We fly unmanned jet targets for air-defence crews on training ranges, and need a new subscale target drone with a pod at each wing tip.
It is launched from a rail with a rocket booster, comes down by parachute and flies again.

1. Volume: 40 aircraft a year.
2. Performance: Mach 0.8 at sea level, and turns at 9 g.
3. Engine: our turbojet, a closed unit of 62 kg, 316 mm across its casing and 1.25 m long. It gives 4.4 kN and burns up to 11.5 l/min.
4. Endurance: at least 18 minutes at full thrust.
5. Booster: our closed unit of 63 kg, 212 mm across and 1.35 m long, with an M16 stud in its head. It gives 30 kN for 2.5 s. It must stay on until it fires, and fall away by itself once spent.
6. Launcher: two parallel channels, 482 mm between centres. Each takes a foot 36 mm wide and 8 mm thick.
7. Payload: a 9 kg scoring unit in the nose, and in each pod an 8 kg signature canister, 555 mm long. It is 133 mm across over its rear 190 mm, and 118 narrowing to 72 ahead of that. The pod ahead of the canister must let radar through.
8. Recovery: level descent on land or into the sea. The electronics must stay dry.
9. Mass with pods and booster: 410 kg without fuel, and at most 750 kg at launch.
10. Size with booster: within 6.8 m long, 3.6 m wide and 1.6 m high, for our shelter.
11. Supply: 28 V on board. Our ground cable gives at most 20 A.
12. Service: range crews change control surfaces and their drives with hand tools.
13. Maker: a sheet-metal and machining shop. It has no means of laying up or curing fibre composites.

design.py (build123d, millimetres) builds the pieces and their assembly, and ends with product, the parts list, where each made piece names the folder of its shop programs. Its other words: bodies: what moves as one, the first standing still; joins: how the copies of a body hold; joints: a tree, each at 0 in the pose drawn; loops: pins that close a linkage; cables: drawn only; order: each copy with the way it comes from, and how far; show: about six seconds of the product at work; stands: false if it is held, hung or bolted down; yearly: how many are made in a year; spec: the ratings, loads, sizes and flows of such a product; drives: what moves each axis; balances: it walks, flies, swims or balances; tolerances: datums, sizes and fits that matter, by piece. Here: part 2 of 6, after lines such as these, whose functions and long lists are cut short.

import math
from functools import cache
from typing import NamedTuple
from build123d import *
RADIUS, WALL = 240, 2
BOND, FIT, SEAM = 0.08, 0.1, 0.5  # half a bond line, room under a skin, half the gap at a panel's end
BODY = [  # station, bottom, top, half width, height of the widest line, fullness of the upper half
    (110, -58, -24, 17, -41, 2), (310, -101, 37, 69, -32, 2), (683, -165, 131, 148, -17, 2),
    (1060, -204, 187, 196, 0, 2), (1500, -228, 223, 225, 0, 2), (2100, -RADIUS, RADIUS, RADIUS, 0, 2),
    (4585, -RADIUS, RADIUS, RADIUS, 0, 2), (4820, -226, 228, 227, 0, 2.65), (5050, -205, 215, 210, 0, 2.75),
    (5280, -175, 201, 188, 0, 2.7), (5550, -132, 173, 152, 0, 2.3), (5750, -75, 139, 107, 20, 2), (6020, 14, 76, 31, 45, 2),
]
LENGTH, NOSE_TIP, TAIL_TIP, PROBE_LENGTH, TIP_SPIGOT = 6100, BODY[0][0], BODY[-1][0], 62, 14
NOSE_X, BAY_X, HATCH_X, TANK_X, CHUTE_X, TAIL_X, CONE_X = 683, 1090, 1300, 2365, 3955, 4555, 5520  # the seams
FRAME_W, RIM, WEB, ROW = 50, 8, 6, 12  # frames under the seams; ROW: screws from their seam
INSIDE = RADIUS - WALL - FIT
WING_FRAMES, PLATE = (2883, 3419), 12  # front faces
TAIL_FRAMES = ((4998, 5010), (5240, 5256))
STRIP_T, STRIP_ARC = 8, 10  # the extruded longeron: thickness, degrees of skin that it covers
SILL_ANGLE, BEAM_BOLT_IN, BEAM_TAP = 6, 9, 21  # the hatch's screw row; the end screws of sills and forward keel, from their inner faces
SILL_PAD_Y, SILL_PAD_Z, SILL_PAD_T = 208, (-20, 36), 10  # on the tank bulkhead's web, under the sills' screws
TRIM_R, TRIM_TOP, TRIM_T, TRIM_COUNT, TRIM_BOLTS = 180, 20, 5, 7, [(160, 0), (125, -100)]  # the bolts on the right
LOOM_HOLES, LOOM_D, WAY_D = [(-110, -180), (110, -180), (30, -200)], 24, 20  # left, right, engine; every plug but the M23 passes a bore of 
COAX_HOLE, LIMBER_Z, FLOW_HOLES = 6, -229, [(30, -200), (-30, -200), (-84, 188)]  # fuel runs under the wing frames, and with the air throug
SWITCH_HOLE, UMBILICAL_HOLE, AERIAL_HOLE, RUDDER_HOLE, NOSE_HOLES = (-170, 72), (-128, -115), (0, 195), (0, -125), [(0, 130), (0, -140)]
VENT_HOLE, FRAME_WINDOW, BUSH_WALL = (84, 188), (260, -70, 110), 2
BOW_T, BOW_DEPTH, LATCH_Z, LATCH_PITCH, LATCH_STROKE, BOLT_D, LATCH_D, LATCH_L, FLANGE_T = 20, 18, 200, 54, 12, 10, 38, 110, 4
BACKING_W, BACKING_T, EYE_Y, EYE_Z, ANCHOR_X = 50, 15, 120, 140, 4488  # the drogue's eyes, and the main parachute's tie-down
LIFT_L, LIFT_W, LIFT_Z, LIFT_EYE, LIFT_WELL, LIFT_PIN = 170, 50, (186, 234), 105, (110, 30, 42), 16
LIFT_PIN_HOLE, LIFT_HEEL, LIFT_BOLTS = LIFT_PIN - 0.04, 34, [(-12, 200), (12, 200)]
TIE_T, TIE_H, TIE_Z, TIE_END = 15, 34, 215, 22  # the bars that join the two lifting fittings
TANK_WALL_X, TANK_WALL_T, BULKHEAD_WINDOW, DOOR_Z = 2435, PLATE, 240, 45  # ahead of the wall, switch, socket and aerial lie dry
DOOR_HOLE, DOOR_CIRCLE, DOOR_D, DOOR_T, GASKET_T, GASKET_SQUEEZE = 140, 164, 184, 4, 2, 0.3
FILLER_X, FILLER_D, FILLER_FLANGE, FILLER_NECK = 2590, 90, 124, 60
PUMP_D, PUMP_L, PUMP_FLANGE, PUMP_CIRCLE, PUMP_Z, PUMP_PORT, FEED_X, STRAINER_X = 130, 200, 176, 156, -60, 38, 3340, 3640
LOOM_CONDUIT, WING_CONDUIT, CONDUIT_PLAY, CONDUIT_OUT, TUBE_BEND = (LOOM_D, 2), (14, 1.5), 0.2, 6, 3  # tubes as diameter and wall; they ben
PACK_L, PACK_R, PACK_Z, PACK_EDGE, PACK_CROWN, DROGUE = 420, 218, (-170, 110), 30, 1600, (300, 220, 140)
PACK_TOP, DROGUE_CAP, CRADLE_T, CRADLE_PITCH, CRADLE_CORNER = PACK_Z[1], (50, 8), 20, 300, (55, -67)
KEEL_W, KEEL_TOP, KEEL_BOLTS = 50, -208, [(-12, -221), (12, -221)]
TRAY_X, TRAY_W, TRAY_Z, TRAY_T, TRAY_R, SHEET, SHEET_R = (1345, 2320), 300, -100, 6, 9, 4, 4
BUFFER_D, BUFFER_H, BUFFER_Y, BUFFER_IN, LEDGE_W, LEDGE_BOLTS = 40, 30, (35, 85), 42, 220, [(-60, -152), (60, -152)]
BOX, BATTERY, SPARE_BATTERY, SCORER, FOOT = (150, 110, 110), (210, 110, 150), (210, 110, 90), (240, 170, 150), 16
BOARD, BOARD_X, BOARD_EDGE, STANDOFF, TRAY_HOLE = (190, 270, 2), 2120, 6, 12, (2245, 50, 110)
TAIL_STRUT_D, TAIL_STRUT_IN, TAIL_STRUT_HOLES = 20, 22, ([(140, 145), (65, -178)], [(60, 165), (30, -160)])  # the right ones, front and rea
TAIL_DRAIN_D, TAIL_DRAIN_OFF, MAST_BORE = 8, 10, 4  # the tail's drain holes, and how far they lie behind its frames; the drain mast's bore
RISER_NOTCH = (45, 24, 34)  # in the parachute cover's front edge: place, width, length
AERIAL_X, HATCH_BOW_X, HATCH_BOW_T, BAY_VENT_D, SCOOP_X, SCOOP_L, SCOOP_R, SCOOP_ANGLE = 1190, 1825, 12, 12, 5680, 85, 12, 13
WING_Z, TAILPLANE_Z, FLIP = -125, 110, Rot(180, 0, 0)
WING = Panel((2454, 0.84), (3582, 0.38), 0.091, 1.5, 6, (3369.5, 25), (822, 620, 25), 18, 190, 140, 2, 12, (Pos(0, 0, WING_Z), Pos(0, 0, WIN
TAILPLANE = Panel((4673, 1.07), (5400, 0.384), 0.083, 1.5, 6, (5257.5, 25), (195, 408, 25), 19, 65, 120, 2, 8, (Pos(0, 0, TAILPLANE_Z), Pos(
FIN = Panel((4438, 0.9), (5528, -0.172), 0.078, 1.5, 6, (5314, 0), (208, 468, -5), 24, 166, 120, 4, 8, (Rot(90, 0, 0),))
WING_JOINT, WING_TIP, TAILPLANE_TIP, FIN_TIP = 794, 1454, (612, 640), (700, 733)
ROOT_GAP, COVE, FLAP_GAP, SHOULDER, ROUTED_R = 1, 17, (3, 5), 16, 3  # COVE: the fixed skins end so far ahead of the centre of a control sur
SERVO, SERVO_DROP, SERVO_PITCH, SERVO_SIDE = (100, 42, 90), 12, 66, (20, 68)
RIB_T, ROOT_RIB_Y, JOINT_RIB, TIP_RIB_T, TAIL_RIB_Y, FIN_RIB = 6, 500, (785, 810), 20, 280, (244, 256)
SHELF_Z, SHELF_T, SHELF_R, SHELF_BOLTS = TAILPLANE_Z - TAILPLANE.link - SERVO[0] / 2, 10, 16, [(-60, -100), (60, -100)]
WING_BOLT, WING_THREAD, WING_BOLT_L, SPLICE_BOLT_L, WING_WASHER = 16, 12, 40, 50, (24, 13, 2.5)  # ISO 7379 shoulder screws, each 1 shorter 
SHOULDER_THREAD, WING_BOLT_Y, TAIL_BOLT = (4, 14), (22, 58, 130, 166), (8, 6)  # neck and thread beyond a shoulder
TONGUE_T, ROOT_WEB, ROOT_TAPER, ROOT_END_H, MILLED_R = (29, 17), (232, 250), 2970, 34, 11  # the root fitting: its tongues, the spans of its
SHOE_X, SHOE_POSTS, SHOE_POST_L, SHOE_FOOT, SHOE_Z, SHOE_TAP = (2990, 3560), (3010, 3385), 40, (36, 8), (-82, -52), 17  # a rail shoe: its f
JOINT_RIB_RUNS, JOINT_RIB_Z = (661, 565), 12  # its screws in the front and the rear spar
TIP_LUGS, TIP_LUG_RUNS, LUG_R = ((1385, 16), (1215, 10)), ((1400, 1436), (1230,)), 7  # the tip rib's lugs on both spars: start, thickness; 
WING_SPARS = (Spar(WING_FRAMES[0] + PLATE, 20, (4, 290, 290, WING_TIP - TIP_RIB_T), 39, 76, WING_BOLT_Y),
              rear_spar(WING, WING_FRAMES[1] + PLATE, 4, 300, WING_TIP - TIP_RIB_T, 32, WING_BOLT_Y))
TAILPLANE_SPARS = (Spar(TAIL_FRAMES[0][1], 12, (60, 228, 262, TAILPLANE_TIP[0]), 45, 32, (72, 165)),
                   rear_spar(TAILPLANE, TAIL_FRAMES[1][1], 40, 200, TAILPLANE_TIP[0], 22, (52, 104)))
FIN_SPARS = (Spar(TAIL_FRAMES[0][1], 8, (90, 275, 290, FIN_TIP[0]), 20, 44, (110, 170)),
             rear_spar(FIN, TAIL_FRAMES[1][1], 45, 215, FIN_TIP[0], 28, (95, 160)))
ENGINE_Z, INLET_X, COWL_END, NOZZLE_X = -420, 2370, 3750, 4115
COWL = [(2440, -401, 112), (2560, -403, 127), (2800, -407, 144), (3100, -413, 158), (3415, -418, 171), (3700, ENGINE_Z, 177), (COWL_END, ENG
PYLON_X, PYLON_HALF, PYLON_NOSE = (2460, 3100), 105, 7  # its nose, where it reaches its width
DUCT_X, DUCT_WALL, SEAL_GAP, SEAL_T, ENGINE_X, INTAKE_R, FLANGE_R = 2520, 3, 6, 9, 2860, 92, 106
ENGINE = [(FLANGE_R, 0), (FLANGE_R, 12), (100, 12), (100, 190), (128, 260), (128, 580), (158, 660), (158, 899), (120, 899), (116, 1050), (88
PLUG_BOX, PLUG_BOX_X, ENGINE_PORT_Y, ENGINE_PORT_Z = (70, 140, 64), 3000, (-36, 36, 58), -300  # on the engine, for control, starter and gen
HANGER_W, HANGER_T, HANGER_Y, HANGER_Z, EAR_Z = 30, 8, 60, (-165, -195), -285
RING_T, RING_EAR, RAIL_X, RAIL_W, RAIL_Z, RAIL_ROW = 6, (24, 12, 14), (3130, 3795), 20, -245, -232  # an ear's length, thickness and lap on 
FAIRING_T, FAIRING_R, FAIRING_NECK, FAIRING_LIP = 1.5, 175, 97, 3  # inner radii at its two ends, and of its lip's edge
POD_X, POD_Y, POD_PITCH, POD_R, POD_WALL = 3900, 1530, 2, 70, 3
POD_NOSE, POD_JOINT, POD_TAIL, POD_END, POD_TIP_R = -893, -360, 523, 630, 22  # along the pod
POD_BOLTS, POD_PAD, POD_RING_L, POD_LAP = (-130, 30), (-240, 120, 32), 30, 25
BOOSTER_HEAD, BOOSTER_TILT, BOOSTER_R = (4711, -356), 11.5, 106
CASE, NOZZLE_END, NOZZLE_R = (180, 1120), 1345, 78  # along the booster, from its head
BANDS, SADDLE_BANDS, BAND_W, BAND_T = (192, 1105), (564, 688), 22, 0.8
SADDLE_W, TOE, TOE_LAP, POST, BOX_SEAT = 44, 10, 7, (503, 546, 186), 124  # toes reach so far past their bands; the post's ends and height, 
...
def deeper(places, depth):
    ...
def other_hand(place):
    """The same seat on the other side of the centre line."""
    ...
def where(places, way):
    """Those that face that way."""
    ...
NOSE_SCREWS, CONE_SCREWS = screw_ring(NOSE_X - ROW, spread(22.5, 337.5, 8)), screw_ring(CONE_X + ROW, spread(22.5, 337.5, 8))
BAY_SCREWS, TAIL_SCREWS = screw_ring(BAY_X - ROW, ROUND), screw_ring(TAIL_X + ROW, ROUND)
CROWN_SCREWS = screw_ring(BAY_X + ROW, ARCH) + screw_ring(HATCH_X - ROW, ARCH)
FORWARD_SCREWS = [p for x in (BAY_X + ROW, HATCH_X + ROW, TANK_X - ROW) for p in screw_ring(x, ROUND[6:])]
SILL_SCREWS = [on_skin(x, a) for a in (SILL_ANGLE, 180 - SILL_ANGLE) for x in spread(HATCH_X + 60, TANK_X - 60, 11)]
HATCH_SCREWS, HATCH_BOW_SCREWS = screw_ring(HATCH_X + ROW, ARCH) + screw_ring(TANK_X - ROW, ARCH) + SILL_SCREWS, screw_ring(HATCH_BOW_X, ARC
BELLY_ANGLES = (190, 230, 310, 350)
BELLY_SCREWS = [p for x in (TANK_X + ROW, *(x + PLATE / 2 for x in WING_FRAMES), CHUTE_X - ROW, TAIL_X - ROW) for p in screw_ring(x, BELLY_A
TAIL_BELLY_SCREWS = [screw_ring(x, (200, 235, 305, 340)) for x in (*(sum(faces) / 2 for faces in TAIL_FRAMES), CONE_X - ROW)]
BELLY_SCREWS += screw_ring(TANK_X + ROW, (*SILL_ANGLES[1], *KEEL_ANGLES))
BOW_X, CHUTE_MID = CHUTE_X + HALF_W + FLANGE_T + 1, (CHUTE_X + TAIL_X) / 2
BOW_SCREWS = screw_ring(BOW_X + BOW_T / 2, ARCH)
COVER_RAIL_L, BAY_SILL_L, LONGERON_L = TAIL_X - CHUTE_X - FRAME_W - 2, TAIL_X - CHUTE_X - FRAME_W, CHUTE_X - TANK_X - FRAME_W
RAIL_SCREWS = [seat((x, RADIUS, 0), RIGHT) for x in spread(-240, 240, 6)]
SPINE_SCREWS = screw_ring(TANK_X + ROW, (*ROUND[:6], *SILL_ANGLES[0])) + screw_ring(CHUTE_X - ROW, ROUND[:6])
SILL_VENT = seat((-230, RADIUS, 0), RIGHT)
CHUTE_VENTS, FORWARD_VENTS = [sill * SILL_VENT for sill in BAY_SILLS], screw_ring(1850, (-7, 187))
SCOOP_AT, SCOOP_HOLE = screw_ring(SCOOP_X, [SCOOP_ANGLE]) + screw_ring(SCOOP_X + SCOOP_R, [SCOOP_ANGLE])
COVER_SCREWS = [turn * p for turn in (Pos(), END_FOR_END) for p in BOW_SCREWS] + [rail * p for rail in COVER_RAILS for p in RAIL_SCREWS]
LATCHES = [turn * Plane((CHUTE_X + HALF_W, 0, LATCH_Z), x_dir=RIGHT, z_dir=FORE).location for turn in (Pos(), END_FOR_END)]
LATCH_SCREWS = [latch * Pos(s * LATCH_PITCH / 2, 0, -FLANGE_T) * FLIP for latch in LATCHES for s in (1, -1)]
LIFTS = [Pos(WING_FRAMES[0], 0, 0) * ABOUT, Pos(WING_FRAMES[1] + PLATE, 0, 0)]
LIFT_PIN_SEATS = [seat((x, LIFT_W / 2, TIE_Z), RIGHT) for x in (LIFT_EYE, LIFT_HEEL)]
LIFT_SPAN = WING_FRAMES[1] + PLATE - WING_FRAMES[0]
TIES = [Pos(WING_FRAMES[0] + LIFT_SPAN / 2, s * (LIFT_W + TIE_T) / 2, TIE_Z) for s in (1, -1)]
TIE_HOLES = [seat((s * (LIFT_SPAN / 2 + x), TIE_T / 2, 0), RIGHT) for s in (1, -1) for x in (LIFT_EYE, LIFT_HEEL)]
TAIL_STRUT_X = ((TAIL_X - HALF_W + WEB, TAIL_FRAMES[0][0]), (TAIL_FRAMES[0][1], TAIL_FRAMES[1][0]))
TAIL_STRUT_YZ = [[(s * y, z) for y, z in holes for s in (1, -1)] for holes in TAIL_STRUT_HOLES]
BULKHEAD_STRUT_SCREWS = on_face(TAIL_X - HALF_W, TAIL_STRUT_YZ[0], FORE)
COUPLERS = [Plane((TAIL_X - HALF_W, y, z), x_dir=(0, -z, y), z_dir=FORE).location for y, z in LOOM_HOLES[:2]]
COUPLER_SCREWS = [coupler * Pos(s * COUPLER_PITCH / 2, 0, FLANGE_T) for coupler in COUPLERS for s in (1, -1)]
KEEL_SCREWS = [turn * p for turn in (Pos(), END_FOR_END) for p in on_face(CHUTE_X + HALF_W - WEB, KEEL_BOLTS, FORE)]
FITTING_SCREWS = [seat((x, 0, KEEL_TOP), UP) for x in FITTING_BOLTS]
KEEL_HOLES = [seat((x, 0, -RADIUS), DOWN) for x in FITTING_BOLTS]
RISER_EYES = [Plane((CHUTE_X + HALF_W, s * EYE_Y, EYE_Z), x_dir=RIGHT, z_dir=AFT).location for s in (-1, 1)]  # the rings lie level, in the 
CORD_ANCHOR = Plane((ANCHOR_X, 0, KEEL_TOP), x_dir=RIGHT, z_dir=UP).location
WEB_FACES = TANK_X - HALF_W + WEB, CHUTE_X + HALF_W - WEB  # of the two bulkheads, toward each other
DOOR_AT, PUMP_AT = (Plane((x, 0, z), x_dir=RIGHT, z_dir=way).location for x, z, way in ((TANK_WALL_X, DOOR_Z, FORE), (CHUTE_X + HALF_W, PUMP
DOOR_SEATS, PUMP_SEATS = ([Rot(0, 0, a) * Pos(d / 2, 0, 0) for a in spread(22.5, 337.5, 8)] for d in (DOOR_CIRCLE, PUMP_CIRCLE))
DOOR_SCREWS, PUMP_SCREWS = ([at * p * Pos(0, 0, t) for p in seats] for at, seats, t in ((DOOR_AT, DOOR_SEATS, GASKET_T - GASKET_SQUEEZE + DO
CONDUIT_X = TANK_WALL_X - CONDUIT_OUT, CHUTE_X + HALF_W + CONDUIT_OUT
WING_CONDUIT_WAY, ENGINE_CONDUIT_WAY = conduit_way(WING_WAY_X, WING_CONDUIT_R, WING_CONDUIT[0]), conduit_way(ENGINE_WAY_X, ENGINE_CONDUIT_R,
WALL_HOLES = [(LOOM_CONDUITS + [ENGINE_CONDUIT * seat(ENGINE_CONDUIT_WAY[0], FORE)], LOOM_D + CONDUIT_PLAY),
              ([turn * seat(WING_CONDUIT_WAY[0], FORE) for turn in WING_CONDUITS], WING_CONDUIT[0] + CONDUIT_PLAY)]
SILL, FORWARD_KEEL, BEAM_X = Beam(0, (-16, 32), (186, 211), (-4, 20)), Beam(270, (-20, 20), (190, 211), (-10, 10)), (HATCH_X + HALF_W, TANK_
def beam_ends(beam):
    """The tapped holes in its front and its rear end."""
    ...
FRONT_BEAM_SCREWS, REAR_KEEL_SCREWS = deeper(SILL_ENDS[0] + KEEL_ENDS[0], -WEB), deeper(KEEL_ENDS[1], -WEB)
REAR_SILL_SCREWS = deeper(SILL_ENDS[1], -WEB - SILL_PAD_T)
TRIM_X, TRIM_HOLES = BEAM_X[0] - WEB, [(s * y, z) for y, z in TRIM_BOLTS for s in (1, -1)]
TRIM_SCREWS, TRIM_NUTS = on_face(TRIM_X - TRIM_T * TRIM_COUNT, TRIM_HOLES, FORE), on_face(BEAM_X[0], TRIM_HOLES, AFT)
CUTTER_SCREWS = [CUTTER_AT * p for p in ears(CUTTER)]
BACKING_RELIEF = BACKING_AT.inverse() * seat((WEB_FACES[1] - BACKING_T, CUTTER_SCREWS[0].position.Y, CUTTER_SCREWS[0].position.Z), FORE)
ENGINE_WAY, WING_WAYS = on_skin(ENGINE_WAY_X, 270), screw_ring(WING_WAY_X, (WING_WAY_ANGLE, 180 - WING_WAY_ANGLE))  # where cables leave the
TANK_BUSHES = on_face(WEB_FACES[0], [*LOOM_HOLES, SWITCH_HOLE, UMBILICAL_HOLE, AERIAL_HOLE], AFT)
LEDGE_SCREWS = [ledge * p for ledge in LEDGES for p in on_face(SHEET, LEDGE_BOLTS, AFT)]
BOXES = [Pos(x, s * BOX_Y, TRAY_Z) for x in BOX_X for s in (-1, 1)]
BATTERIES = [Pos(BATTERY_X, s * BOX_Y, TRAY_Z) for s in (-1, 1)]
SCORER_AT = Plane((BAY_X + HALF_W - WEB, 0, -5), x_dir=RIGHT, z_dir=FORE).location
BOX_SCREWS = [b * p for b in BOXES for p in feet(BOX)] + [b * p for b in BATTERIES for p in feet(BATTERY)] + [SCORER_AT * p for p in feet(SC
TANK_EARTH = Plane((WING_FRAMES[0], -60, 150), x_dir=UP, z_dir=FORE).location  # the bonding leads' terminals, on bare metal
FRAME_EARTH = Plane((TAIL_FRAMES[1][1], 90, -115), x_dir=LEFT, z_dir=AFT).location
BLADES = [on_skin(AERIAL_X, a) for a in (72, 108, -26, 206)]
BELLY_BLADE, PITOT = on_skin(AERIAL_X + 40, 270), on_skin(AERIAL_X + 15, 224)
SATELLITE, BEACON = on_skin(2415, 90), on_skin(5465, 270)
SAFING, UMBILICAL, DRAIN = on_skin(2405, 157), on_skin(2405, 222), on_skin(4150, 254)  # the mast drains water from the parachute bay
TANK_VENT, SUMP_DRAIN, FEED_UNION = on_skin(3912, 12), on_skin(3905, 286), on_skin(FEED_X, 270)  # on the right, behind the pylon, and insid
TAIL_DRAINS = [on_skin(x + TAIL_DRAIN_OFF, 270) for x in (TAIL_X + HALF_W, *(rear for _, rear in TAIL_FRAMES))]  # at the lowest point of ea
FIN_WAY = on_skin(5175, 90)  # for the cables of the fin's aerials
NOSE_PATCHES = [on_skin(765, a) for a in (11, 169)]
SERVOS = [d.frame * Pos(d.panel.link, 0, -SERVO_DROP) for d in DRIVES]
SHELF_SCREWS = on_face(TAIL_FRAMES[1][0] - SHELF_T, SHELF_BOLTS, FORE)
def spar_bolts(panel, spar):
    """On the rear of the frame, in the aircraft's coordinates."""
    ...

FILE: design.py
FOOT_SEAT = seat((WING_SPARS[1].face + WING_SPARS[1].t, sum(ROOT_WEB) / 2, 0), AFT)
SHOE_Y = sum(ROOT_WEB) / 2
SHOES = [Pos(0, s * SHOE_Y, WING_Z) for s in (1, -1)]
SHOE_SEATS = [seat((x, 0, SHOE_Z[0]), DOWN) for x in SHOE_POSTS]
SHOE_SCREWS = [[shoe * p for shoe in SHOES] for p in SHOE_SEATS]
JOINT_RIB_SEATS = [on_spar(WING_SPARS[0], JOINT_RIB_RUNS[0], -WING_SPARS[0].t, -1, s * JOINT_RIB_Z) for s in (1, -1)], [on_spar(WING_SPARS[1], JOINT_RIB_RUNS[1], 0, 1)]
TIP_LUG_SEATS = ([on_spar(WING_SPARS[0], run, TIP_LUGS[0][1], 1) for run in TIP_LUG_RUNS[0]],
                 [on_spar(WING_SPARS[1], run, -WING_SPARS[1].t - TIP_LUGS[1][1], -1) for run in TIP_LUG_RUNS[1]])
TAIL_BOLTS = [[p * Pos(0, 0, x1 - x0) for p in spar_bolts(TAILPLANE, a) + spar_bolts(FIN, b)] for (x0, x1), a, b in zip(TAIL_FRAMES, TAILPLANE_SPARS, FIN_SPARS)]
JOINT_SCREWS = [on_panel(WING, x, WING_JOINT + 9, side) for side in (1, -1) for x in spread(3350, 3650, 13)]
FIN_SCREWS = [on_panel(FIN, x, sum(FIN_RIB) / 2, side) for side in (1, -1) for x in (*spread(4830, 4980, 4), *spread(5050, 5200, 4))]
WING_DRIVE = hinge_frame(WING) * Pos(0, 0, -WING.reach)
SERVO_ROOM = 54  # behind a wing servo, to unplug it and draw it out of its mount
HATCH_CORNERS = [(WING.link + i * (SERVO[0] / 2 + 13), z) for i in (-1, 1) for z in (-SERVO_DROP - SERVO[2] - SERVO_ROOM - 9, 42)]  # x, z from the aileron's lever
BLISTER_T = 2.5
BLISTER_SCREWS = [on_panel(WING, p.X, p.Y, -1) * Pos(0, 0, BLISTER_T) for p in ((WING_DRIVE * Pos(x, 0, z)).position for x, z in HATCH_CORNERS)]
SERVO_COVER_SCREWS = [WING.places[0] * p for p in (*BLISTER_SCREWS, *map(other_hand, BLISTER_SCREWS))]

ENGINE_AT = Plane((ENGINE_X, 0, ENGINE_Z), x_dir=RIGHT, z_dir=AFT).location
HANGERS = [Pos(x, y, 0) for x, y in ((WING_FRAMES[0], 0), (WING_FRAMES[1], HANGER_Y), (WING_FRAMES[1], -HANGER_Y))]
WING_FRAME_BOLTS = [(s * y, WING_Z) for s in (1, -1) for y in WING_SPARS[0].bolts]
HANGER_BOLTS = [(y, z) for y in (-HANGER_Y, 0, HANGER_Y) for z in HANGER_Z]
HANGER_SCREWS = [h * seat((-HANGER_T, 0, z), FORE) for h in HANGERS for z in HANGER_Z]
ENGINE_SCREWS = [h * seat((-HANGER_T, 0, EAR_Z), FORE) for h in HANGERS]
ENGINE_PORTS = [*on_face(PLUG_BOX_X, [(y, ENGINE_PORT_Z) for y in ENGINE_PORT_Y], FORE), Pos(FEED_X, 0, ENGINE_Z + ENGINE[4][0] + 4)]
RAIL_Y = PYLON_HALF - WALL - RAIL_W, PYLON_HALF - WALL
RING_SCREWS = [seat((COWL_END - HALF_W + RING_EAR[0] * share, s * RAIL_Y[1], RAIL_Z + RING_EAR[2] / 2), (0, s, 0)) for s in (1, -1) for share in (1 / 4, 3 / 4)]


def on_nacelle(x, r, angles):
    return [seat((x, r * cos(a), ENGINE_Z + r * sin(a)), (0, cos(a), sin(a))) for a in angles]


PYLON_SCREWS = [seat((x, s * PYLON_HALF, RAIL_ROW), (0, s, 0)) for s in (1, -1) for x in spread(3160, 3710, 6)]
COWL_SCREWS = on_nacelle(COWL_END - ROW, COWL[-1][2], (-60, -15, 30, 150, 195, 240)) + PYLON_SCREWS
FAIRING_SCREWS = on_nacelle(COWL_END + ROW, FAIRING_R + FAIRING_T, (-45, 20, 160, 225))
SHIELD_SCREWS = [seat((COWL_END + x, s * (PYLON_HALF - WALL + FAIRING_T), RAIL_ROW), (0, s, 0)) for s in (1, -1) for x in (13, 33)]

PODS = [Pos(POD_X, s * POD_Y, WING_Z) * Rot(0, -POD_PITCH, 0) for s in (1, -1)]
POD_SCREWS = [pod * seat((x, s * (POD_Y - WING_TIP), 0), (0, s, 0)) for pod, s in zip(PODS, (1, -1)) for x in POD_BOLTS]
CAP_SEATS, POD_NOSE_SEATS = ([seat((x, POD_R * cos(a), POD_R * sin(a)), (0, cos(a), sin(a))) for a in (45, 135, 225, 315)] for x in (POD_TAIL - ROW, POD_JOINT + ROW))
LENGTHWISE = Plane.YZ.location  # lays a turned piece's z along x
POD_END_SEATS = [(Pos(POD_TAIL - POD_LAP, 0, 0) * LENGTHWISE).inverse() * p for p in CAP_SEATS]
POD_SLEEVE_SEATS = [(Pos(POD_JOINT - POD_LAP, 0, 0) * LENGTHWISE).inverse() * p for p in POD_NOSE_SEATS]

BOOSTER = Plane((BOOSTER_HEAD[0], 0, BOOSTER_HEAD[1]), x_dir=RIGHT, z_dir=(cos(BOOSTER_TILT), 0, -sin(BOOSTER_TILT))).location  # its y is up
SPOOLS = [on_skin(sum(TAIL_FRAMES[1]) / 2, 90 + s * (math.degrees(math.asin(SPOOL_Z / BODY[9][3])) - 90)) for s in (1, -1)]

SOCKET_AT = BOOSTER * Pos(0, 0, COLLAR[0])
IN_SPIGOT = (SOCKET_AT * Pos(0, SPIGOT_D / 2, -RELEASE_IN)).position
RELEASE_AT, RELEASE_OUT = Pos(round(IN_SPIGOT.X), 0, KEEL_TOP), round(KEEL_TOP - IN_SPIGOT.Z) + RELEASE_BITE  # the bolt reaches so far under its latch
RELEASE_HOLE = Pos(RELEASE_AT.position.X, 0, KEEL_TOP - RELEASE_OUT + RELEASE_BITE)
RELEASE_FEET = [Pos(x, 0, FLANGE_T) for x in (-RELEASE[1] / 2 - 7, RELEASE[0] - RELEASE[1] / 2 + 7)]
RELEASE_SCREWS = [RELEASE_AT * p for p in RELEASE_FEET]
BLADE_ENDS = (((KEEL_FAIRING[0], 6, 3), (FITTING_X - SEAM, FITTING_W / 2, 40)),  # of the two keel fairings: station, half width, depth
              (((SOCKET_AT * Pos(0, 24, 0)).position.X + SEAM, FITTING_W / 2, 26), (KEEL_FAIRING[1], 6, 4)))
BLADE_SCREWS = [[seat((x, 0, -RADIUS - blend(ends, x)[1] + 1), DOWN) for x in row] for ends, row in zip(BLADE_ENDS, FAIRING_SCREW_X)]
BLADE_HOLES = [seat((x, 0, -RADIUS), DOWN) for row in FAIRING_SCREW_X for x in row]
STRUT_SCREWS = [seat((x, SADDLE_W / 2 + STRUT_T, z), RIGHT) for x, z in STRUT_BOLTS]
KNUCKLES = [Plane((KNUCKLE_AT[0], s * (STRUT_Y + STRUT_T), KNUCKLE_AT[1]), x_dir=DOWN, z_dir=(0, s, 0)).location for s in (1, -1)]
KNUCKLE_SCREWS, KNUCKLE_HOLE = [p * FLIP for p in deeper(KNUCKLES, STRUT_T)], seat((KNUCKLE_D / 2, 0, KNUCKLE_T / 2), AFT)
SWAY_NUTS = [seat((SWAY_AT[0], s * (STRUT_Y + STRUT_T), SWAY_AT[1]), (0, s, 0)) for s in (1, -1)]
SWAY_SCREWS = deeper(SWAY_NUTS, STRUT_Y + STRUT_T - outline(SWAY_AT[0] - 5, -7).Y - SWAY_PAD[3] - 0.3 - SWAY_SCREW[2])
SEAT_Z = (SADDLE_BANDS[0] + BAND_W / 2 + TOE_LAP, SADDLE_BANDS[1] - BAND_W / 2 - TOE_LAP)  # of the arming box, between the bands
ARMING_AT = Pos(ARMING_X, 0, (BOOSTER * Pos(0, BOX_SEAT, SEAT_Z[0])).position.Z)
ARMING_FEET = [Pos(ARMING_BOX[0] + ARMING_FOOT[0] / 2 - 2, s * SADDLE_W / 4, ARMING_FOOT[1]) for s in (1, -1)]
ARMING_GLANDS = seat((ARMING_BOX[0], 0, 30), AFT), seat((ARMING_BOX[0] / 2, SADDLE_W / 2, 30), RIGHT)  # from the launcher, and to the booster's head
ARMING_SCREWS = [ARMING_AT * p for p in ARMING_FEET]
# In the booster's frame:
HEAD_SEATS, HORN_SEATS = ([seat((s * LUG_HORN[0], up, z), (s, 0, 0)) for s in (1, -1)] for up, z in ((0, BRACE_ROOT), (LUG_HORN[1], sum(LUG) / 2)))
STAY_SEATS = [seat((s * STAY_AT[0], STAY_AT[1], LUG[0]), DOWN) for s in (1, -1)]
HEAD_SOCKET, FIRING_SOCKET = seat((0, BOOSTER_R + 8, CASE[0] - 20), UP), seat((0, BOOSTER_R + 6, CASE[1] + 2), DOWN)
LEAD_SEAT = seat((0, LEAD_HOLE[0], LUG[0]), DOWN)
BRACE_WAY = HORN_SEATS[0].position - HEAD_SEATS[0].position
BRACES = [BOOSTER * Plane((s * (LUG_HORN[0] + BRACE_W / 2), 0, BRACE_ROOT), x_dir=(s, 0, 0), z_dir=BRACE_WAY).location for s in (1, -1)]
BRACE_SEATS, BRACE_END = [seat((BRACE_W / 2, 0, z), AFT) for z in (0, BRACE_WAY.length)], Pos(0, 0, BRACE_WAY.length + BRACE_ENDS[1])
BRACE_SCREWS, STAY_SCREWS = [brace * p for brace in BRACES for p in BRACE_SEATS], [BOOSTER * p for p in STAY_SEATS]
AXIS_Z = -(BOOSTER * Pos(0, -NOZZLE_R, NOZZLE_END)).position.Z  # the nozzle's rim is the lowest point

UNITS = {  # place, size, and where its M12 and its coaxial sockets stand; the supply's comes first
    "Main battery": (BATTERIES[0], BATTERY, [(0, 0)], []), "Recovery battery": (BATTERIES[1], SPARE_BATTERY, [(40, 0), (0, 0)], []),
    "Radio": (BOXES[0], BOX, [(40, 0)], [(x, y) for x in (-50, -15) for y in (20, -20)]), "Transponder": (BOXES[1], BOX, [(40, 0)], [(-40, 0)]),
    "Flight computer": (BOXES[2], BOX, [(48, 0)], [(0, 0)]), "Engine controller": (BOXES[3], BOX, [(45, -25), *((x, y) for x in (0, -45) for y in (-25, 25))], []),
    "Scoring unit": (SCORER_AT, SCORER, [(35, 0)], [(75, 0), (-75, 0), (-35, -20), (-35, 20)])}
AIR_PORTS = [Pos(-48, y, BOX[2]) for y in (-12, 12)]  # on the flight computer
POWER_PORTS = {"Main battery": [(45, -20)], "Engine controller": [(45, 25)]}  # M23 sockets
SOCKETS = {"servo": [s * Pos(0, 0, -SERVO[2]) * FLIP for s in SERVOS], "engine": ENGINE_PORTS[:3],
           **{name: [place * Pos(x, y, size[2]) for x, y in points] for name, (place, size, points, _) in UNITS.items()}}
COAX_SOCKETS = {name: [place * Pos(x, y, size[2]) for x, y in points] for name, (place, size, _, points) in UNITS.items()}
PLUGS, COAX_PLUGS = ({name: deeper(places, PLUG_IN - SOCKET_L) for name, places in sockets.items()} for sockets in (SOCKETS, COAX_SOCKETS))
POWER_PLUGS = [UNITS[name][0] * Pos(x, y, UNITS[name][1][2] + SOCKET_L - PLUG_IN) for name, points in POWER_PORTS.items() for x, y in points]
HEADER_X, HEADER_H = 72, 9  # the board's two rows of plugs
HEADER_ROWS = (  # front and rear: the width that each lead takes
    {"Main battery": 56, "generator": 36, **dict.fromkeys(("umbilical", "Transponder", "Engine controller", "Scoring unit", "diodes", "Radio", "Flight computer", "Recovery battery"), 20)},
    {**dict.fromkeys(("left aileron", "left elevator", "rudder", "right elevator", "right aileron"), 27), "engine power": 45, **dict.fromkeys(("front latch", "rear latch", "cutter", "safing"), 18)})
HEADERS = {name: (s * HEADER_X, sum([*row.values()][:k]) + (width - sum(row.values())) / 2) for s, row in zip((-1, 1), HEADER_ROWS) for k, (name, width) in enumerate(row.items())}


# ---------------------------------------------------------------- fuselage skins
def skin(x0, x1, facing, screws=(), holes=(), gap=BOND):
    """Half a shell with its countersunk M5 holes, and plain holes given as (places, diameter)."""
    way = (0, cos(facing), sin(facing))
    with BuildPart() as shell:
        add(half_shell(x0, x1, facing, gap))
        if screws:
            with Locations(*where(screws, way)):
                add(countersunk(5, True), mode=Mode.SUBTRACT)
        for places, d in holes:
            with Locations(*where(places, way)):
                Hole(d / 2, 6 * WALL)
    return shell.part


def mirrored(part):
    with BuildPart() as other:
        add(part)
        mirror(about=Plane.XZ, mode=Mode.REPLACE)
    return other.part


@cache
def make_nose_cone_right():
    return skin(NOSE_TIP, NOSE_X - SEAM, 0, NOSE_SCREWS)


def make_nose_cone_left():
    return mirrored(make_nose_cone_right())


@cache
def make_nose_bay_right():
    return skin(NOSE_X + SEAM, BAY_X - SEAM, 0, BAY_SCREWS, [(NOSE_PATCHES, COAX_HOLE)])


def make_nose_bay_left():
    return mirrored(make_nose_bay_right())


def make_forward_skin():
    return skin(BAY_X + SEAM, TANK_X - SEAM, 270, FORWARD_SCREWS, [([*BLADES, BELLY_BLADE, PITOT], CLEAR[8]), (FORWARD_VENTS, BAY_VENT_D)])


def make_crown():
    return skin(BAY_X + SEAM, HATCH_X - SEAM, 90, CROWN_SCREWS, [(BLADES, CLEAR[8])], SEAM)


def make_hatch():
    """Like the crown and the nose, it is screwed down on a gasket that is formed in place, so that the equipment bay stays dry in the sea."""
    return skin(HATCH_X + SEAM, TANK_X - SEAM, 90, HATCH_SCREWS + HATCH_BOW_SCREWS, gap=2 * SEAM)


class Opening(NamedTuple):
    """In a rolled skin. It is cut in the flat, so its edges are radial; without a corner radius it is round."""
    x: float
    angle: float
    length: float
    width: float
    corner: float = 0


class Rolled(NamedTuple):
    x0: float
    x1: float
    facing: float
    gap: float
    openings: list


NEUTRAL = RADIUS - WALL / 2


def tongue_slots(x0, x1, high):
    """Under the wing's root"""
    top, bottom = (math.degrees(math.asin((s * (high / 2 + 1) + WING_Z) / r)) for s, r in ((1, RADIUS), (-1, RADIUS - WALL)))
    return [Opening((x0 + x1) / 2, 270 + s * (90 + (top + bottom) / 2), x1 - x0 + 10, round(math.radians(top - bottom) * NEUTRAL), 4) for s in (1, -1)]


def fitting_height(x):
    """Of the wing's root fitting."""
    return WING_SPARS[0].root + (ROOT_END_H - WING_SPARS[0].root) * max(x - ROOT_TAPER, 0) / (WING_SPARS[1].face - ROOT_TAPER)


TONGUE_X = (WING_SPARS[0].face, WING_SPARS[0].face + TONGUE_T[0]), (WING_FRAMES[1] - TONGUE_T[1], WING_FRAMES[1])
FILLER_OPENING = Opening(FILLER_X, 90, FILLER_D + 1.5, FILLER_D + 1.5)
TONGUE_SLOTS = tongue_slots(*TONGUE_X[0], WING_SPARS[0].root), tongue_slots(TONGUE_X[1][0], FOOT_SEAT.position.X, fitting_height(TONGUE_X[1][0]))
HANGER_SLOTS = [Opening(h.position.X - HANGER_T / 2, 270 + math.degrees(math.asin(h.position.Y / NEUTRAL)), HANGER_T + 6, HANGER_W + 12, 4) for h in HANGERS]
SPINE = Rolled(TANK_X + SEAM, CHUTE_X - SEAM, 90, BOND, [FILLER_OPENING, *(Opening((lift * Pos(LIFT_EYE, 0, 0)).position.X, 90, *LIFT_WELL[:2], 7) for lift in LIFTS)])
BELLY = Rolled(TANK_X + SEAM, TAIL_X - SEAM, 270, BOND, [*TONGUE_SLOTS[0], *TONGUE_SLOTS[1], *HANGER_SLOTS])
COVER = Rolled(CHUTE_X + SEAM, TAIL_X - SEAM, 90, 2 * SEAM, [Opening(CHUTE_X, 90 - math.degrees(math.asin(RISER_NOTCH[0] / RADIUS)), 2 * RISER_NOTCH[2], RISER_NOTCH[1], 7)])
SPINE_HOLES = [([SATELLITE], CLEAR[8]), ([SAFING, TANK_VENT], BEZEL_HOLE)]
BELLY_HOLES = [([UMBILICAL, SUMP_DRAIN, FEED_UNION], BEZEL_HOLE), ([DRAIN], CLEAR[8]), (KEEL_HOLES, SHEAR_BUSH[0] + 0.5), (BLADE_HOLES, CLEAR[5]), ([on_skin(RELEASE_AT.position.X, 270)], CLEAR[BOLT_D]),
               ([ENGINE_WAY], LOOM_D - 2 * LOOM_CONDUIT[1]), (WING_WAYS, WING_CONDUIT[0] - 2 * WING_CONDUIT[1]), (CHUTE_VENTS, BAY_VENT_D)]


def opening_room(opening):
    with BuildPart() as room:
        for depth in (-2, 6 * WALL):
            width = 2 * (RADIUS - depth) * math.tan(opening.width / 2 / NEUTRAL)
            with BuildSketch(on_skin(opening.x, opening.angle, depth)):
                if opening.corner:
                    RectangleRounded(opening.length, width, opening.corner)
                else:
                    Ellipse(opening.length / 2, width / 2)
        loft(ruled=True)
    return room.part


def rolled_skin(sheet, screws, holes):
    with BuildPart() as shell:
        add(skin(sheet.x0, sheet.x1, sheet.facing, screws, holes, sheet.gap))
        add([opening_room(opening) for opening in sheet.openings], mode=Mode.SUBTRACT)
    return shell.part


def make_spine_skin():
    """It closes the tank for good. The longerons strap its seams with the belly skin, which are filled and painted over."""
    return rolled_skin(SPINE, SPINE_SCREWS, SPINE_HOLES)


def make_belly_skin():
    """One sheet from the tank bulkhead to the tail's. No cable passes it but in a conduit."""
    return rolled_skin(BELLY, BELLY_SCREWS, BELLY_HOLES)


def make_parachute_cover():
    return rolled_skin(COVER, COVER_SCREWS, [])


FIN_SLOTS = [(spar.face - 3, spar.face - 3 + length, spar.root + 4) for spar, length in zip(FIN_SPARS, (14, 74))]  # first and last station, width
TAILPLANE_SLOTS = [(spar.face - 4, spar.face + length, spar.root + 2) for spar, length in zip(TAILPLANE_SPARS, (92, 96))]  # the spars slide in along the hinge


def make_tail_upper_skin():
    with BuildPart() as shell:
        add(skin(TAIL_X + SEAM, CONE_X - SEAM, 90, TAIL_SCREWS, [([FIN_WAY], WAY_D)]))
        for plane, slots in ((Plane.XY, FIN_SLOTS), (Plane.XZ.shift_origin((0, 0, TAILPLANE_Z)), TAILPLANE_SLOTS)):
            with BuildSketch(plane):
                for x0, x1, width in slots:
                    with Locations(((x0 + x1) / 2, 0)):
                        RectangleRounded(x1 - x0, width, ROUTED_R)
            extrude(amount=RADIUS, both=True, mode=Mode.SUBTRACT)
    return shell.part


def make_tail_lower_skin():
    """It unscrews, for the tail's servos, links and bolts."""
    return skin(TAIL_X + SEAM, CONE_X - SEAM, 270, sum(TAIL_BELLY_SCREWS, TAIL_SCREWS), [([BEACON], CLEAR[8]), (SPOOLS, SPOOL_FOOT + 0.5), (TAIL_DRAINS, TAIL_DRAIN_D)])


@cache
def make_tail_cone_right():
    return skin(CONE_X + SEAM, TAIL_TIP, 0, CONE_SCREWS, [([SCOOP_HOLE], SCOOP_R - 2)], FIT)


def make_tail_cone_left():
    return mirrored(make_tail_cone_right())


@cache
def make_vent_scoop_right():
    """Leads air into the tail."""
    with BuildPart() as scoop:
        with Locations(SCOOP_AT * Rot(0, 90, 0)):
            Cone(SCOOP_R, SCOOP_R / 3, SCOOP_L, align=BASE)
            Cylinder(SCOOP_R - 4, 2 * SCOOP_R, align=BASE, mode=Mode.SUBTRACT)
        add(hull(SCOOP_X - 30, SCOOP_X + SCOOP_L + 30, -BOND), mode=Mode.SUBTRACT)
    return scoop.part


def make_vent_scoop_left():
    return mirrored(make_vent_scoop_right())


def tip_profile(r, length, end):
    """A cone with a spigot, as (radius, z); its shoulder is at z = 0."""
    spigot = r - WALL - 1
    return [(0, -TIP_SPIGOT), (spigot - 1, -TIP_SPIGOT), (spigot, 1 - TIP_SPIGOT), (spigot, 0), (r, 0), (r, 1), (end, length), (0, length)]


NOSE_TIP_PROFILE, TAIL_TIP_PROFILE = tip_profile(BODY[0][3], NOSE_TIP - PROBE_LENGTH, 5), tip_profile(BODY[-1][3], LENGTH - TAIL_TIP, 3)


def make_nose_tip():
    with BuildPart() as tip:
        add(turned(NOSE_TIP_PROFILE))
        with Locations((0, 0, NOSE_TIP - PROBE_LENGTH)):
            add(tapped(5, 12), mode=Mode.SUBTRACT)
        with Locations(Pos(0, 0, -TIP_SPIGOT) * FLIP):  # for the nipple of the probe's hose
            add(tapped(5, 8), mode=Mode.SUBTRACT)
        Hole((5 - PITCH[5]) / 2, NOSE_TIP)
    return tip.part


def tip_screw(z, angle):
    """On the tail tip's cone, that far behind its shoulder."""
    (r0, z0), (r1, z1) = TAIL_TIP_PROFILE[5:7]
    slope = (r0 - r1) / (z1 - z0)
    r = r0 - slope * (z - z0)
    return seat((r * cos(angle), r * sin(angle), z), (cos(angle), sin(angle), slope))


TAIL_TIP_AT, TIP_SCREW = Plane((TAIL_TIP + 2 * BOND, 0, BODY[-1][4]), x_dir=RIGHT, z_dir=AFT).location, tip_screw(8, 158)
TIP_EARTH = Pos(0, 0, -TIP_SPIGOT) * FLIP  # for the bonding lead to the rear tail frame


def make_tail_tip():
    with BuildPart() as tip:
        add(turned(TAIL_TIP_PROFILE))
        with Locations(TIP_SCREW, TIP_EARTH):  # the screw outside takes the earthing lead while the tank is filled
            add(tapped(5, 12), mode=Mode.SUBTRACT)
    return tip.part


# ---------------------------------------------------------------- frames
def seam_frame(x, opens, screws, window=0, floor=None):
    """A dished frame under the seam at x, open toward -1 (the nose) or 1, with the tapped holes of the skins' screws; round its floor, pads stay standing."""
    mouth = x + opens * HALF_W
    with BuildPart() as frame:
        add(hull(x - HALF_W, x + HALF_W, WALL + FIT))
        if TANK_X <= x <= TAIL_X:
            room = Face(Wire.make_circle(INSIDE - RIM, across(mouth)))
        else:
            room = Face(ring(mouth, WALL + RIM - 2))
        extrude(room, FRAME_W - WEB - (SILL_PAD_T if floor else 0), (-opens, 0, 0), mode=Mode.SUBTRACT)
        if floor:
            extrude(across(mouth) * floor, FRAME_W - WEB, (-opens, 0, 0), mode=Mode.SUBTRACT)
        if window:
            with BuildSketch(across(x)):
                with Locations((0, sum(blend(BODY, x)[:2]) / 2)):
                    Circle(window)
            extrude(amount=FRAME_W, both=True, mode=Mode.SUBTRACT)
        if near := [p for p in screws if abs(p.position.X - x) < HALF_W]:
            with Locations(*deeper(near, WALL + RIM)):
                Hole(5 / 2, RIM + 3)
    return frame.part


def pierced(part, *holes):
    """The part with holes through its web, given as (places, diameter)."""
    with BuildPart() as piece:
        add(part)
        for places, d in holes:
            with Locations(*places):
                Hole(d / 2, 18)
    return piece.part


def make_nose_ring():
    return seam_frame(NOSE_X, -1, NOSE_SCREWS, 112)


def make_bay_frame():
    return pierced(seam_frame(BAY_X, -1, BAY_SCREWS + CROWN_SCREWS + FORWARD_SCREWS), (BOX_SCREWS[-4:], 5), (on_face(BAY_X + HALF_W, NOSE_HOLES, AFT), 2 * LOOM_D))


def make_hatch_frame():
    return pierced(seam_frame(HATCH_X, -1, CROWN_SCREWS + HATCH_SCREWS + FORWARD_SCREWS, 140), (LEDGE_SCREWS[:2], 6), (FRONT_BEAM_SCREWS + TRIM_NUTS, CLEAR[8]))


def make_tank_bulkhead():
    with BuildSketch() as floor:
        with Locations(Rot(0, 0, 90)):
            Circle(INSIDE - RIM)
        with Locations(*((s * RADIUS, sum(SILL_PAD_Z) / 2) for s in (1, -1))):
            RectangleRounded(2 * (RADIUS - SILL_PAD_Y), SILL_PAD_Z[1] - SILL_PAD_Z[0], 3, mode=Mode.SUBTRACT)
        fillet([v for v in floor.vertices() if abs(v.X) > SILL_PAD_Y + 10], MILLED_R)
    return pierced(seam_frame(TANK_X, 1, HATCH_SCREWS + FORWARD_SCREWS + SPINE_SCREWS + BELLY_SCREWS, floor=floor.sketch), (LEDGE_SCREWS[2:], 6), (TANK_BUSHES, LOOM_D),
                   (REAR_SILL_SCREWS + REAR_KEEL_SCREWS, CLEAR[8]), ([seat((WEB_FACES[0], 0, DOOR_Z), AFT)], BULKHEAD_WINDOW))


def make_parachute_bulkhead():
    return pierced(seam_frame(CHUTE_X, -1, SPINE_SCREWS + BELLY_SCREWS), (on_face(WEB_FACES[1], LOOM_HOLES[:2], FORE), LOOM_D + CONDUIT_PLAY), ([PUMP_AT], PUMP_D + 1), (LATCHES[:1], LATCH_D + 0.5),
                   (LATCH_SCREWS[:2] + PUMP_SCREWS + CUTTER_SCREWS, 5), (KEEL_SCREWS[:2], CLEAR[8]), (RISER_EYES, CLEAR[16]))


def make_tail_bulkhead():
    return pierced(seam_frame(TAIL_X, 1, TAIL_SCREWS + BELLY_SCREWS), (COUPLERS, LOOM_D), (LATCHES[1:], LATCH_D + 0.5),
                   (LATCH_SCREWS[2:] + COUPLER_SCREWS, 5), (KEEL_SCREWS[2:] + BULKHEAD_STRUT_SCREWS, CLEAR[8]))


def make_tail_ring():
    return seam_frame(CONE_X, 1, CONE_SCREWS + TAIL_BELLY_SCREWS[2], 136)


def strip_section(arc=STRIP_ARC, outer=INSIDE, inner=INSIDE - STRIP_T):
    """A piece of a ring round the fuselage's axis, centred on +y."""
    with BuildSketch() as section:
        Circle(outer)
        Circle(inner, mode=Mode.SUBTRACT)
        Polygon((0, 0), (RADIUS, -RADIUS * tan(arc / 2)), (RADIUS, RADIUS * tan(arc / 2)), align=None, mode=Mode.INTERSECT)
    return section.sketch

WING_FRAME_SEATS = [Pos(-WING_FRAMES[0], 0, 0) * p for p in deeper(screw_ring(WING_FRAMES[0] + PLATE / 2, BELLY_ANGLES), WALL)]


def notched_disc():
    """Fills the centre fuselage, round the longerons."""
    with BuildSketch() as disc:
        Circle(INSIDE)
        with Locations((RADIUS, 0), (-RADIUS, 0)):
            Rectangle(2 * (RADIUS - (INSIDE - STRIP_T) * cos(STRIP_ARC / 2)), 2 * INSIDE * sin(STRIP_ARC / 2) + 0.2, mode=Mode.SUBTRACT)
    return disc.sketch


WING_FRAME_EARTH = Pos(-WING_FRAMES[0], 0, 0) * TANK_EARTH


def make_wing_frame():
    """Carries the wings' tongues on its lower beam and a lifting fitting on its upper one; its front face is at x = 0."""
    with BuildPart() as frame:
        with BuildSketch(across(0)):
            add(notched_disc())
            with Locations(*((tie.position.Y, TIE_Z - TIE_H / 2 - 0.2) for tie in TIES)):  # notches for the lifting ties
                Rectangle(TIE_T + 0.4, RADIUS, align=(Align.CENTER, Align.MIN), mode=Mode.SUBTRACT)
            with Locations((0, sum(FRAME_WINDOW[1:]) / 2)):
                RectangleRounded(FRAME_WINDOW[0], FRAME_WINDOW[2] - FRAME_WINDOW[1], 25, mode=Mode.SUBTRACT)
            with Locations(*FLOW_HOLES, VENT_HOLE):
                Circle(LOOM_D / 2, mode=Mode.SUBTRACT)
            with Locations(*LOOM_HOLES[:2]):
                Circle(LOOM_D / 2 + CONDUIT_PLAY, mode=Mode.SUBTRACT)
            with Locations((0, LIMBER_Z)):
                Rectangle(RADIUS, 2 * RIM, align=(Align.CENTER, Align.MAX), mode=Mode.SUBTRACT)
        extrude(amount=PLATE)
        with Locations(*on_face(0, WING_FRAME_BOLTS, FORE)):
            Hole(WING_BOLT / 2, 2 * PLATE)
        with Locations(*on_face(0, LIFT_BOLTS, FORE)):
            Hole(CLEAR[10] / 2, 2 * PLATE)
        with Locations(*on_face(0, HANGER_BOLTS, FORE)):
            Hole(8 / 2, 2 * PLATE)
        with Locations(WING_FRAME_EARTH):
            Hole(5 / 2, 2 * PLATE)
        with Locations(*WING_FRAME_SEATS):
            add(tapped(5, 10), mode=Mode.SUBTRACT)
    return frame.part


def tail_frame(k, r, floor):
    x0, x1 = TAIL_FRAMES[k]
    with BuildPart() as frame:
        add(hull(x0, x1, WALL + FIT))
        with BuildSketch(across(x0)) as window:
            Circle(r)
            with Locations((0, (floor + 80) / 2)):
                Rectangle(2 * RADIUS, 80 - floor, mode=Mode.INTERSECT)
            fillet(window.vertices(), 12)
        extrude(amount=x1 - x0, mode=Mode.SUBTRACT)
        with Locations(*TAIL_BOLTS[k]):
            Hole(CLEAR[TAIL_BOLT[k]] / 2, 2 * (x1 - x0))
        with Locations(*on_face(x0, sum(TAIL_STRUT_YZ[k:], []), FORE)):
            Hole(CLEAR[8] / 2, 2 * (x1 - x0))
        with Locations(*deeper(TAIL_BELLY_SCREWS[k], WALL)):
            add(tapped(5, 10), mode=Mode.SUBTRACT)
    return frame.part


def make_front_tail_frame():
    return tail_frame(0, 175, -150)


def make_rear_tail_frame():
    with BuildPart() as frame:
        add(tail_frame(1, 152, SHELF_Z - SHELF_T - SHELF_R - 1))
        with Locations(*deeper(SHELF_SCREWS, SHELF_T)):
            Hole(8 / 2, 25)
        with Locations(*on_face(TAIL_FRAMES[1][0], [RUDDER_HOLE], FORE)):
            Hole(LOOM_D / 2, 25)
        with Locations(FRAME_EARTH):
            Hole(5 / 2, 25)
        with Locations(*deeper(SPOOLS, WALL)):
            add(tapped(8, 18), mode=Mode.SUBTRACT)
    return frame.part


def tail_strut(length):
    """Four of them from frame to frame carry the tail's bending, so that its skins take only shear."""
    with BuildPart() as strut:
        Cylinder(TAIL_STRUT_D / 2, length, align=BASE)
        with Locations(FLIP, Pos(0, 0, length)):
            add(tapped(8, TAIL_STRUT_IN), mode=Mode.SUBTRACT)
    return strut.part


TAIL_STRUT_L = [x1 - x0 for x0, x1 in TAIL_STRUT_X]


def make_front_tail_strut():
    return tail_strut(TAIL_STRUT_L[0])


def make_rear_tail_strut():
    return tail_strut(TAIL_STRUT_L[1])


def strip(length, places=(), d=0):
    with BuildPart() as bar:
        extrude(Plane.YZ * strip_section(), length / 2, both=True)
        if places:
            with Locations(*places):
                Hole(d / 2, 20)
    return bar.part


def make_longeron():
    return strip(LONGERON_L)


def make_bay_sill():
    return strip(BAY_SILL_L, [SILL_VENT], BAY_VENT_D)


def make_cover_rail():
    return strip(COVER_RAIL_L, RAIL_SCREWS, 5)


def forward_beam(beam, screws=()):
    """Flat inside, shaped to the skin outside, and square at its ends."""
    with BuildPart() as piece:
        with BuildSketch(Rot(beam.facing, 0, 0) * Pos(0, 0, beam.edges[0])):
            Polygon(*zip(BEAM_X, beam.inside), (BEAM_X[1], RADIUS), (BEAM_X[0], RADIUS), align=None)
        extrude(amount=beam.edges[1] - beam.edges[0])
        add(Solid.make_loft([Wire([curve(p := half_ring(x, WALL + FIT, beam.facing)), *lines(p[-1], p[0])]) for x in stations(HATCH_X, TANK_X)]), mode=Mode.INTERSECT)
        with Locations(*sum(beam_ends(beam), [])):
            add(tapped(8, BEAM_TAP), mode=Mode.SUBTRACT)
        if screws:
            with Locations(*deeper(screws, WALL)):
                add(tapped(5, 10), mode=Mode.SUBTRACT)
    return piece.part


@cache
def make_hatch_sill_right():
    return forward_beam(SILL, where(SILL_SCREWS, RIGHT))


def make_hatch_sill_left():
    return mirrored(make_hatch_sill_right())


def make_forward_keel():
    return forward_beam(FORWARD_KEEL)


def make_trim_weight():
    """They are bolted to the hatch frame, under the crown, and their number is set when the aircraft is weighed"""
    with BuildPart() as weight:
        with BuildSketch(across(0)) as plate:
            with Locations(Rot(0, 0, 90)):
                Circle(TRIM_R)
            with Locations((0, TRIM_TOP)):
                Rectangle(2 * RADIUS, RADIUS, align=(Align.CENTER, Align.MAX), mode=Mode.INTERSECT)
            fillet(plate.vertices().group_by(Axis.Y)[-1], 8)
        extrude(amount=TRIM_T)
        with Locations(*on_face(0, TRIM_HOLES + LEDGE_BOLTS, FORE)):  # for its bolts, and for the tips of the ledge's screws
            Hole(CLEAR[8] / 2, 2 * TRIM_T)
    return weight.part


def make_hatch_bow():
    """Stiffens the middle of the hatch."""
    x = HATCH_BOW_X - HATCH_BOW_T / 2
    out, inner = ([under_skin(x, a, depth) for a in spread(15, 165, 21)] for depth in (WALL + FIT, WALL + BOW_DEPTH))
    with BuildPart() as bow:
        extrude(Face(Wire([curve(out), *lines(out[-1], inner[-1]), curve(inner[::-1]), *lines(inner[0], out[0])])), HATCH_BOW_T, AFT)
        with Locations(*deeper(HATCH_BOW_SCREWS, WALL)):
            add(tapped(5, 10), mode=Mode.SUBTRACT)
    return bow.part


def make_cover_bow():
    """Stiffens an end of the parachute cover; the latch's bolt enters its lug."""
    with BuildPart() as bow:
        with BuildSketch(across(BOW_X)):
            Circle(INSIDE)
            Circle(INSIDE - BOW_DEPTH, mode=Mode.SUBTRACT)
            with Locations((0, RADIUS * sin(STRIP_ARC) + 2)):
                Rectangle(2 * RADIUS, RADIUS, align=(Align.CENTER, Align.MIN), mode=Mode.INTERSECT)
            with Locations((0, LATCH_Z + 10)):
                SlotCenterToCenter(20, 28, rotation=90)
        extrude(amount=BOW_T)
        with Locations(seat((BOW_X, 0, LATCH_Z), FORE)):
            Hole((BOLT_D + 1) / 2, 2 * BOW_T)
        with Locations(*deeper(BOW_SCREWS, WALL)):
            add(tapped(5, 10), mode=Mode.SUBTRACT)
    return bow.part


def make_lifting_fitting():
    """Its end is screwed to a wing frame; a sling's hook, or a riser of the main parachute, takes the pin in its well. The aircraft is lifted without its booster."""
    with BuildPart() as fitting:
        with BuildSketch(Plane.XY.offset(LIFT_Z[0])):
            Rectangle(LIFT_L, LIFT_W, align=(Align.MIN, Align.CENTER))
        extrude(amount=LIFT_Z[1] - LIFT_Z[0])
        fillet(fitting.edges().filter_by(Axis.Z).group_by(Axis.X)[-1], 10)
        with BuildSketch(Plane.XY.offset(LIFT_Z[1])):
            with Locations((LIFT_EYE, 0)):
                RectangleRounded(*LIFT_WELL[:2], 7)
        extrude(amount=-LIFT_WELL[2], mode=Mode.SUBTRACT)
        with Locations(*LIFT_PIN_SEATS):
            Hole(LIFT_PIN_HOLE / 2, 2 * LIFT_W)
        with Locations(*on_face(0, LIFT_BOLTS, FORE)):
            add(tapped(10, 21), mode=Mode.SUBTRACT)
    return fitting.part


def make_lifting_tie():
    """Pinned to both lifting fittings, it takes their bending, so that the wing frames are only pulled in their plane."""
    with BuildPart() as tie:
        with BuildSketch(Plane.XZ):
            RectangleRounded(LIFT_SPAN + 2 * (LIFT_EYE + TIE_END), TIE_H, 8)
        extrude(amount=TIE_T / 2, both=True)
        with Locations(*TIE_HOLES):
            Hole((LIFT_PIN + FITTED) / 2, 2 * TIE_T)
    return tie.part


def washer(outside, bore, t):
    with BuildPart() as disc:
        Cylinder(outside / 2, t, align=BASE)
        Hole(bore / 2)
    return disc.part


def make_eye_backing():
    """Both eyes are screwed into it: it takes their pull toward each other, and spreads the drogue's over the bulkhead's web."""
    with BuildPart() as bar:
        with BuildSketch():
            SlotCenterToCenter(2 * EYE_Y, BACKING_W)
        extrude(amount=BACKING_T)
        with Locations((EYE_Y, 0), (-EYE_Y, 0)):
            Hole(16 / 2)
        with Locations(BACKING_RELIEF):  # clears the tip of the cutter's upper screw
            Hole(CLEAR[6] / 2, 2 * BACKING_T)
    return bar.part


SHEAR_BUSH_R = (SHEAR_BUSH[0] + BUSH_PRESS) / 2
SHEAR_BUSH_PROFILE = [(CLEAR[10] / 2, 0), (SHEAR_BUSH_R - 0.5, 0), (SHEAR_BUSH_R, 0.5), (SHEAR_BUSH_R, SHEAR_BUSH[1] - 0.5), (SHEAR_BUSH_R - 0.5, SHEAR_BUSH[1]), (CLEAR[10] / 2, SHEAR_BUSH[1])]


def make_keel_spacer():
    """Pressed into the keel fitting, it passes the skin and seats in the keel beam; two of them take the booster's thrust in shear."""
    return turned(SHEAR_BUSH_PROFILE)


def keel_section():
    with BuildSketch() as section:
        Circle(INSIDE)
        with Locations((0, KEEL_TOP)):
            Rectangle(KEEL_W, RADIUS, align=(Align.CENTER, Align.MAX), mode=Mode.INTERSECT)
    return section.sketch


def make_keel_beam():
    """Bonded to the belly skin from bulkhead to bulkhead, it spreads the booster's thrust into it."""
    with BuildPart() as beam:
        extrude(across(CHUTE_X + HALF_W) * keel_section(), BAY_SILL_L, AFT)
        for places, d in ((FITTING_SCREWS, CLEAR[10]), ([CORD_ANCHOR], 10), ([RELEASE_AT], CLEAR[BOLT_D])):
            with Locations(*places):
                Hole(d / 2, KEEL_W)
        with Locations(*deeper(KEEL_HOLES, WALL + FIT)):
            add(blind(SHEAR_BUSH[0] + FITTED, BUSH_SEAT), mode=Mode.SUBTRACT)
        for places, d, depth in ((deeper(KEEL_SCREWS, WEB), 8, 18), (deeper(BLADE_HOLES, WALL + FIT), 5, 18), (deeper(RELEASE_SCREWS, FLANGE_T), 5, 8)):
            with Locations(*places):
                add(tapped(d, depth), mode=Mode.SUBTRACT)
    return beam.part


# ---------------------------------------------------------------- tank, tray and board
def make_tank_wall():
    """The tank's front end. The conduits begin in it, and through its door a hand reaches the front wing bolts."""
    with BuildPart() as wall:
        extrude(across(TANK_WALL_X) * notched_disc(), TANK_WALL_T)
        for places, d in (*WALL_HOLES, ([DOOR_AT], DOOR_HOLE), (DOOR_SCREWS, 5)):
            with Locations(*places):
                Hole(d / 2, 3 * TANK_WALL_T)
    return wall.part


def door_disc(t, bore=0):
    with BuildPart() as disc:
        Cylinder(DOOR_D / 2, t, align=BASE)
        if bore:
            Hole(bore / 2)
        with Locations(*DOOR_SEATS):
            Hole(CLEAR[5] / 2)
    return disc.part


def make_tank_door():
    return door_disc(DOOR_T)


def make_door_gasket():
    """Drawn free; the door squeezes it by a seventh."""
    return door_disc(GASKET_T, DOOR_HOLE)


def make_loom_conduit():
    """Takes a loom dry through the tank. Its mouths are potted once the loom is in."""
    return washer(LOOM_D, LOOM_D - 2 * LOOM_CONDUIT[1], CONDUIT_X[1] - CONDUIT_X[0])


def make_wing_conduit():
    return bent_tube(WING_CONDUIT_WAY, *WING_CONDUIT)


def make_engine_conduit():
    return bent_tube(ENGINE_CONDUIT_WAY, *LOOM_CONDUIT)


def pack_section():
    with BuildSketch() as section:
        Circle(PACK_R)
        with Locations((0, sum(PACK_Z) / 2)):
            Rectangle(2 * RADIUS, PACK_Z[1] - PACK_Z[0], mode=Mode.INTERSECT)
        fillet(section.vertices(), PACK_EDGE + 10)
    return section.sketch


def make_parachute_cradle():
    """Carries the pack's flank and floor; a loom lies in its notch."""
    with BuildPart() as cradle:
        with BuildSketch(Plane.YZ):
            Circle(INSIDE)
            with Locations(CRADLE_CORNER):
                Rectangle(RADIUS, RADIUS, align=(Align.MIN, Align.MAX), mode=Mode.INTERSECT)
            add(pack_section(), mode=Mode.SUBTRACT)
            with Locations((LOOM_HOLES[1][0], LOOM_HOLES[1][1] + 10)):
                SlotCenterToCenter(20, LOOM_D, rotation=90, mode=Mode.SUBTRACT)
        extrude(amount=CRADLE_T / 2, both=True)
    return cradle.part


def tray_sheet():
    lip, bend, length = 20, allowance(TRAY_T, TRAY_R, 90), TRAY_X[1] - TRAY_X[0]
    floor = TRAY_W - 2 * (TRAY_T + TRAY_R)
    with BuildSketch() as flat:
        RectangleRounded(2 * (lip + bend) + floor, length, 5, align=Align.MIN)
        with Locations((lip + bend + floor / 2, TRAY_HOLE[0] - TRAY_X[0])):  # the looms go down through it
            RectangleRounded(TRAY_HOLE[2], TRAY_HOLE[1], 20, mode=Mode.SUBTRACT)
        with Locations(*((lip + bend + floor / 2 + b.position.Y, b.position.X - TRAY_X[0]) for b in BOXES + BATTERIES)):
            RectangleRounded(70, 120, 20, mode=Mode.SUBTRACT)
    plane = Plane((TRAY_X[0], TRAY_W / 2 - TRAY_T, TRAY_Z - TRAY_T - TRAY_R - lip), x_dir=UP, z_dir=RIGHT)
    return Folded(flat.sketch, TRAY_T, TRAY_R, [(lip, -90), (lip + bend + floor, -90)], plane)
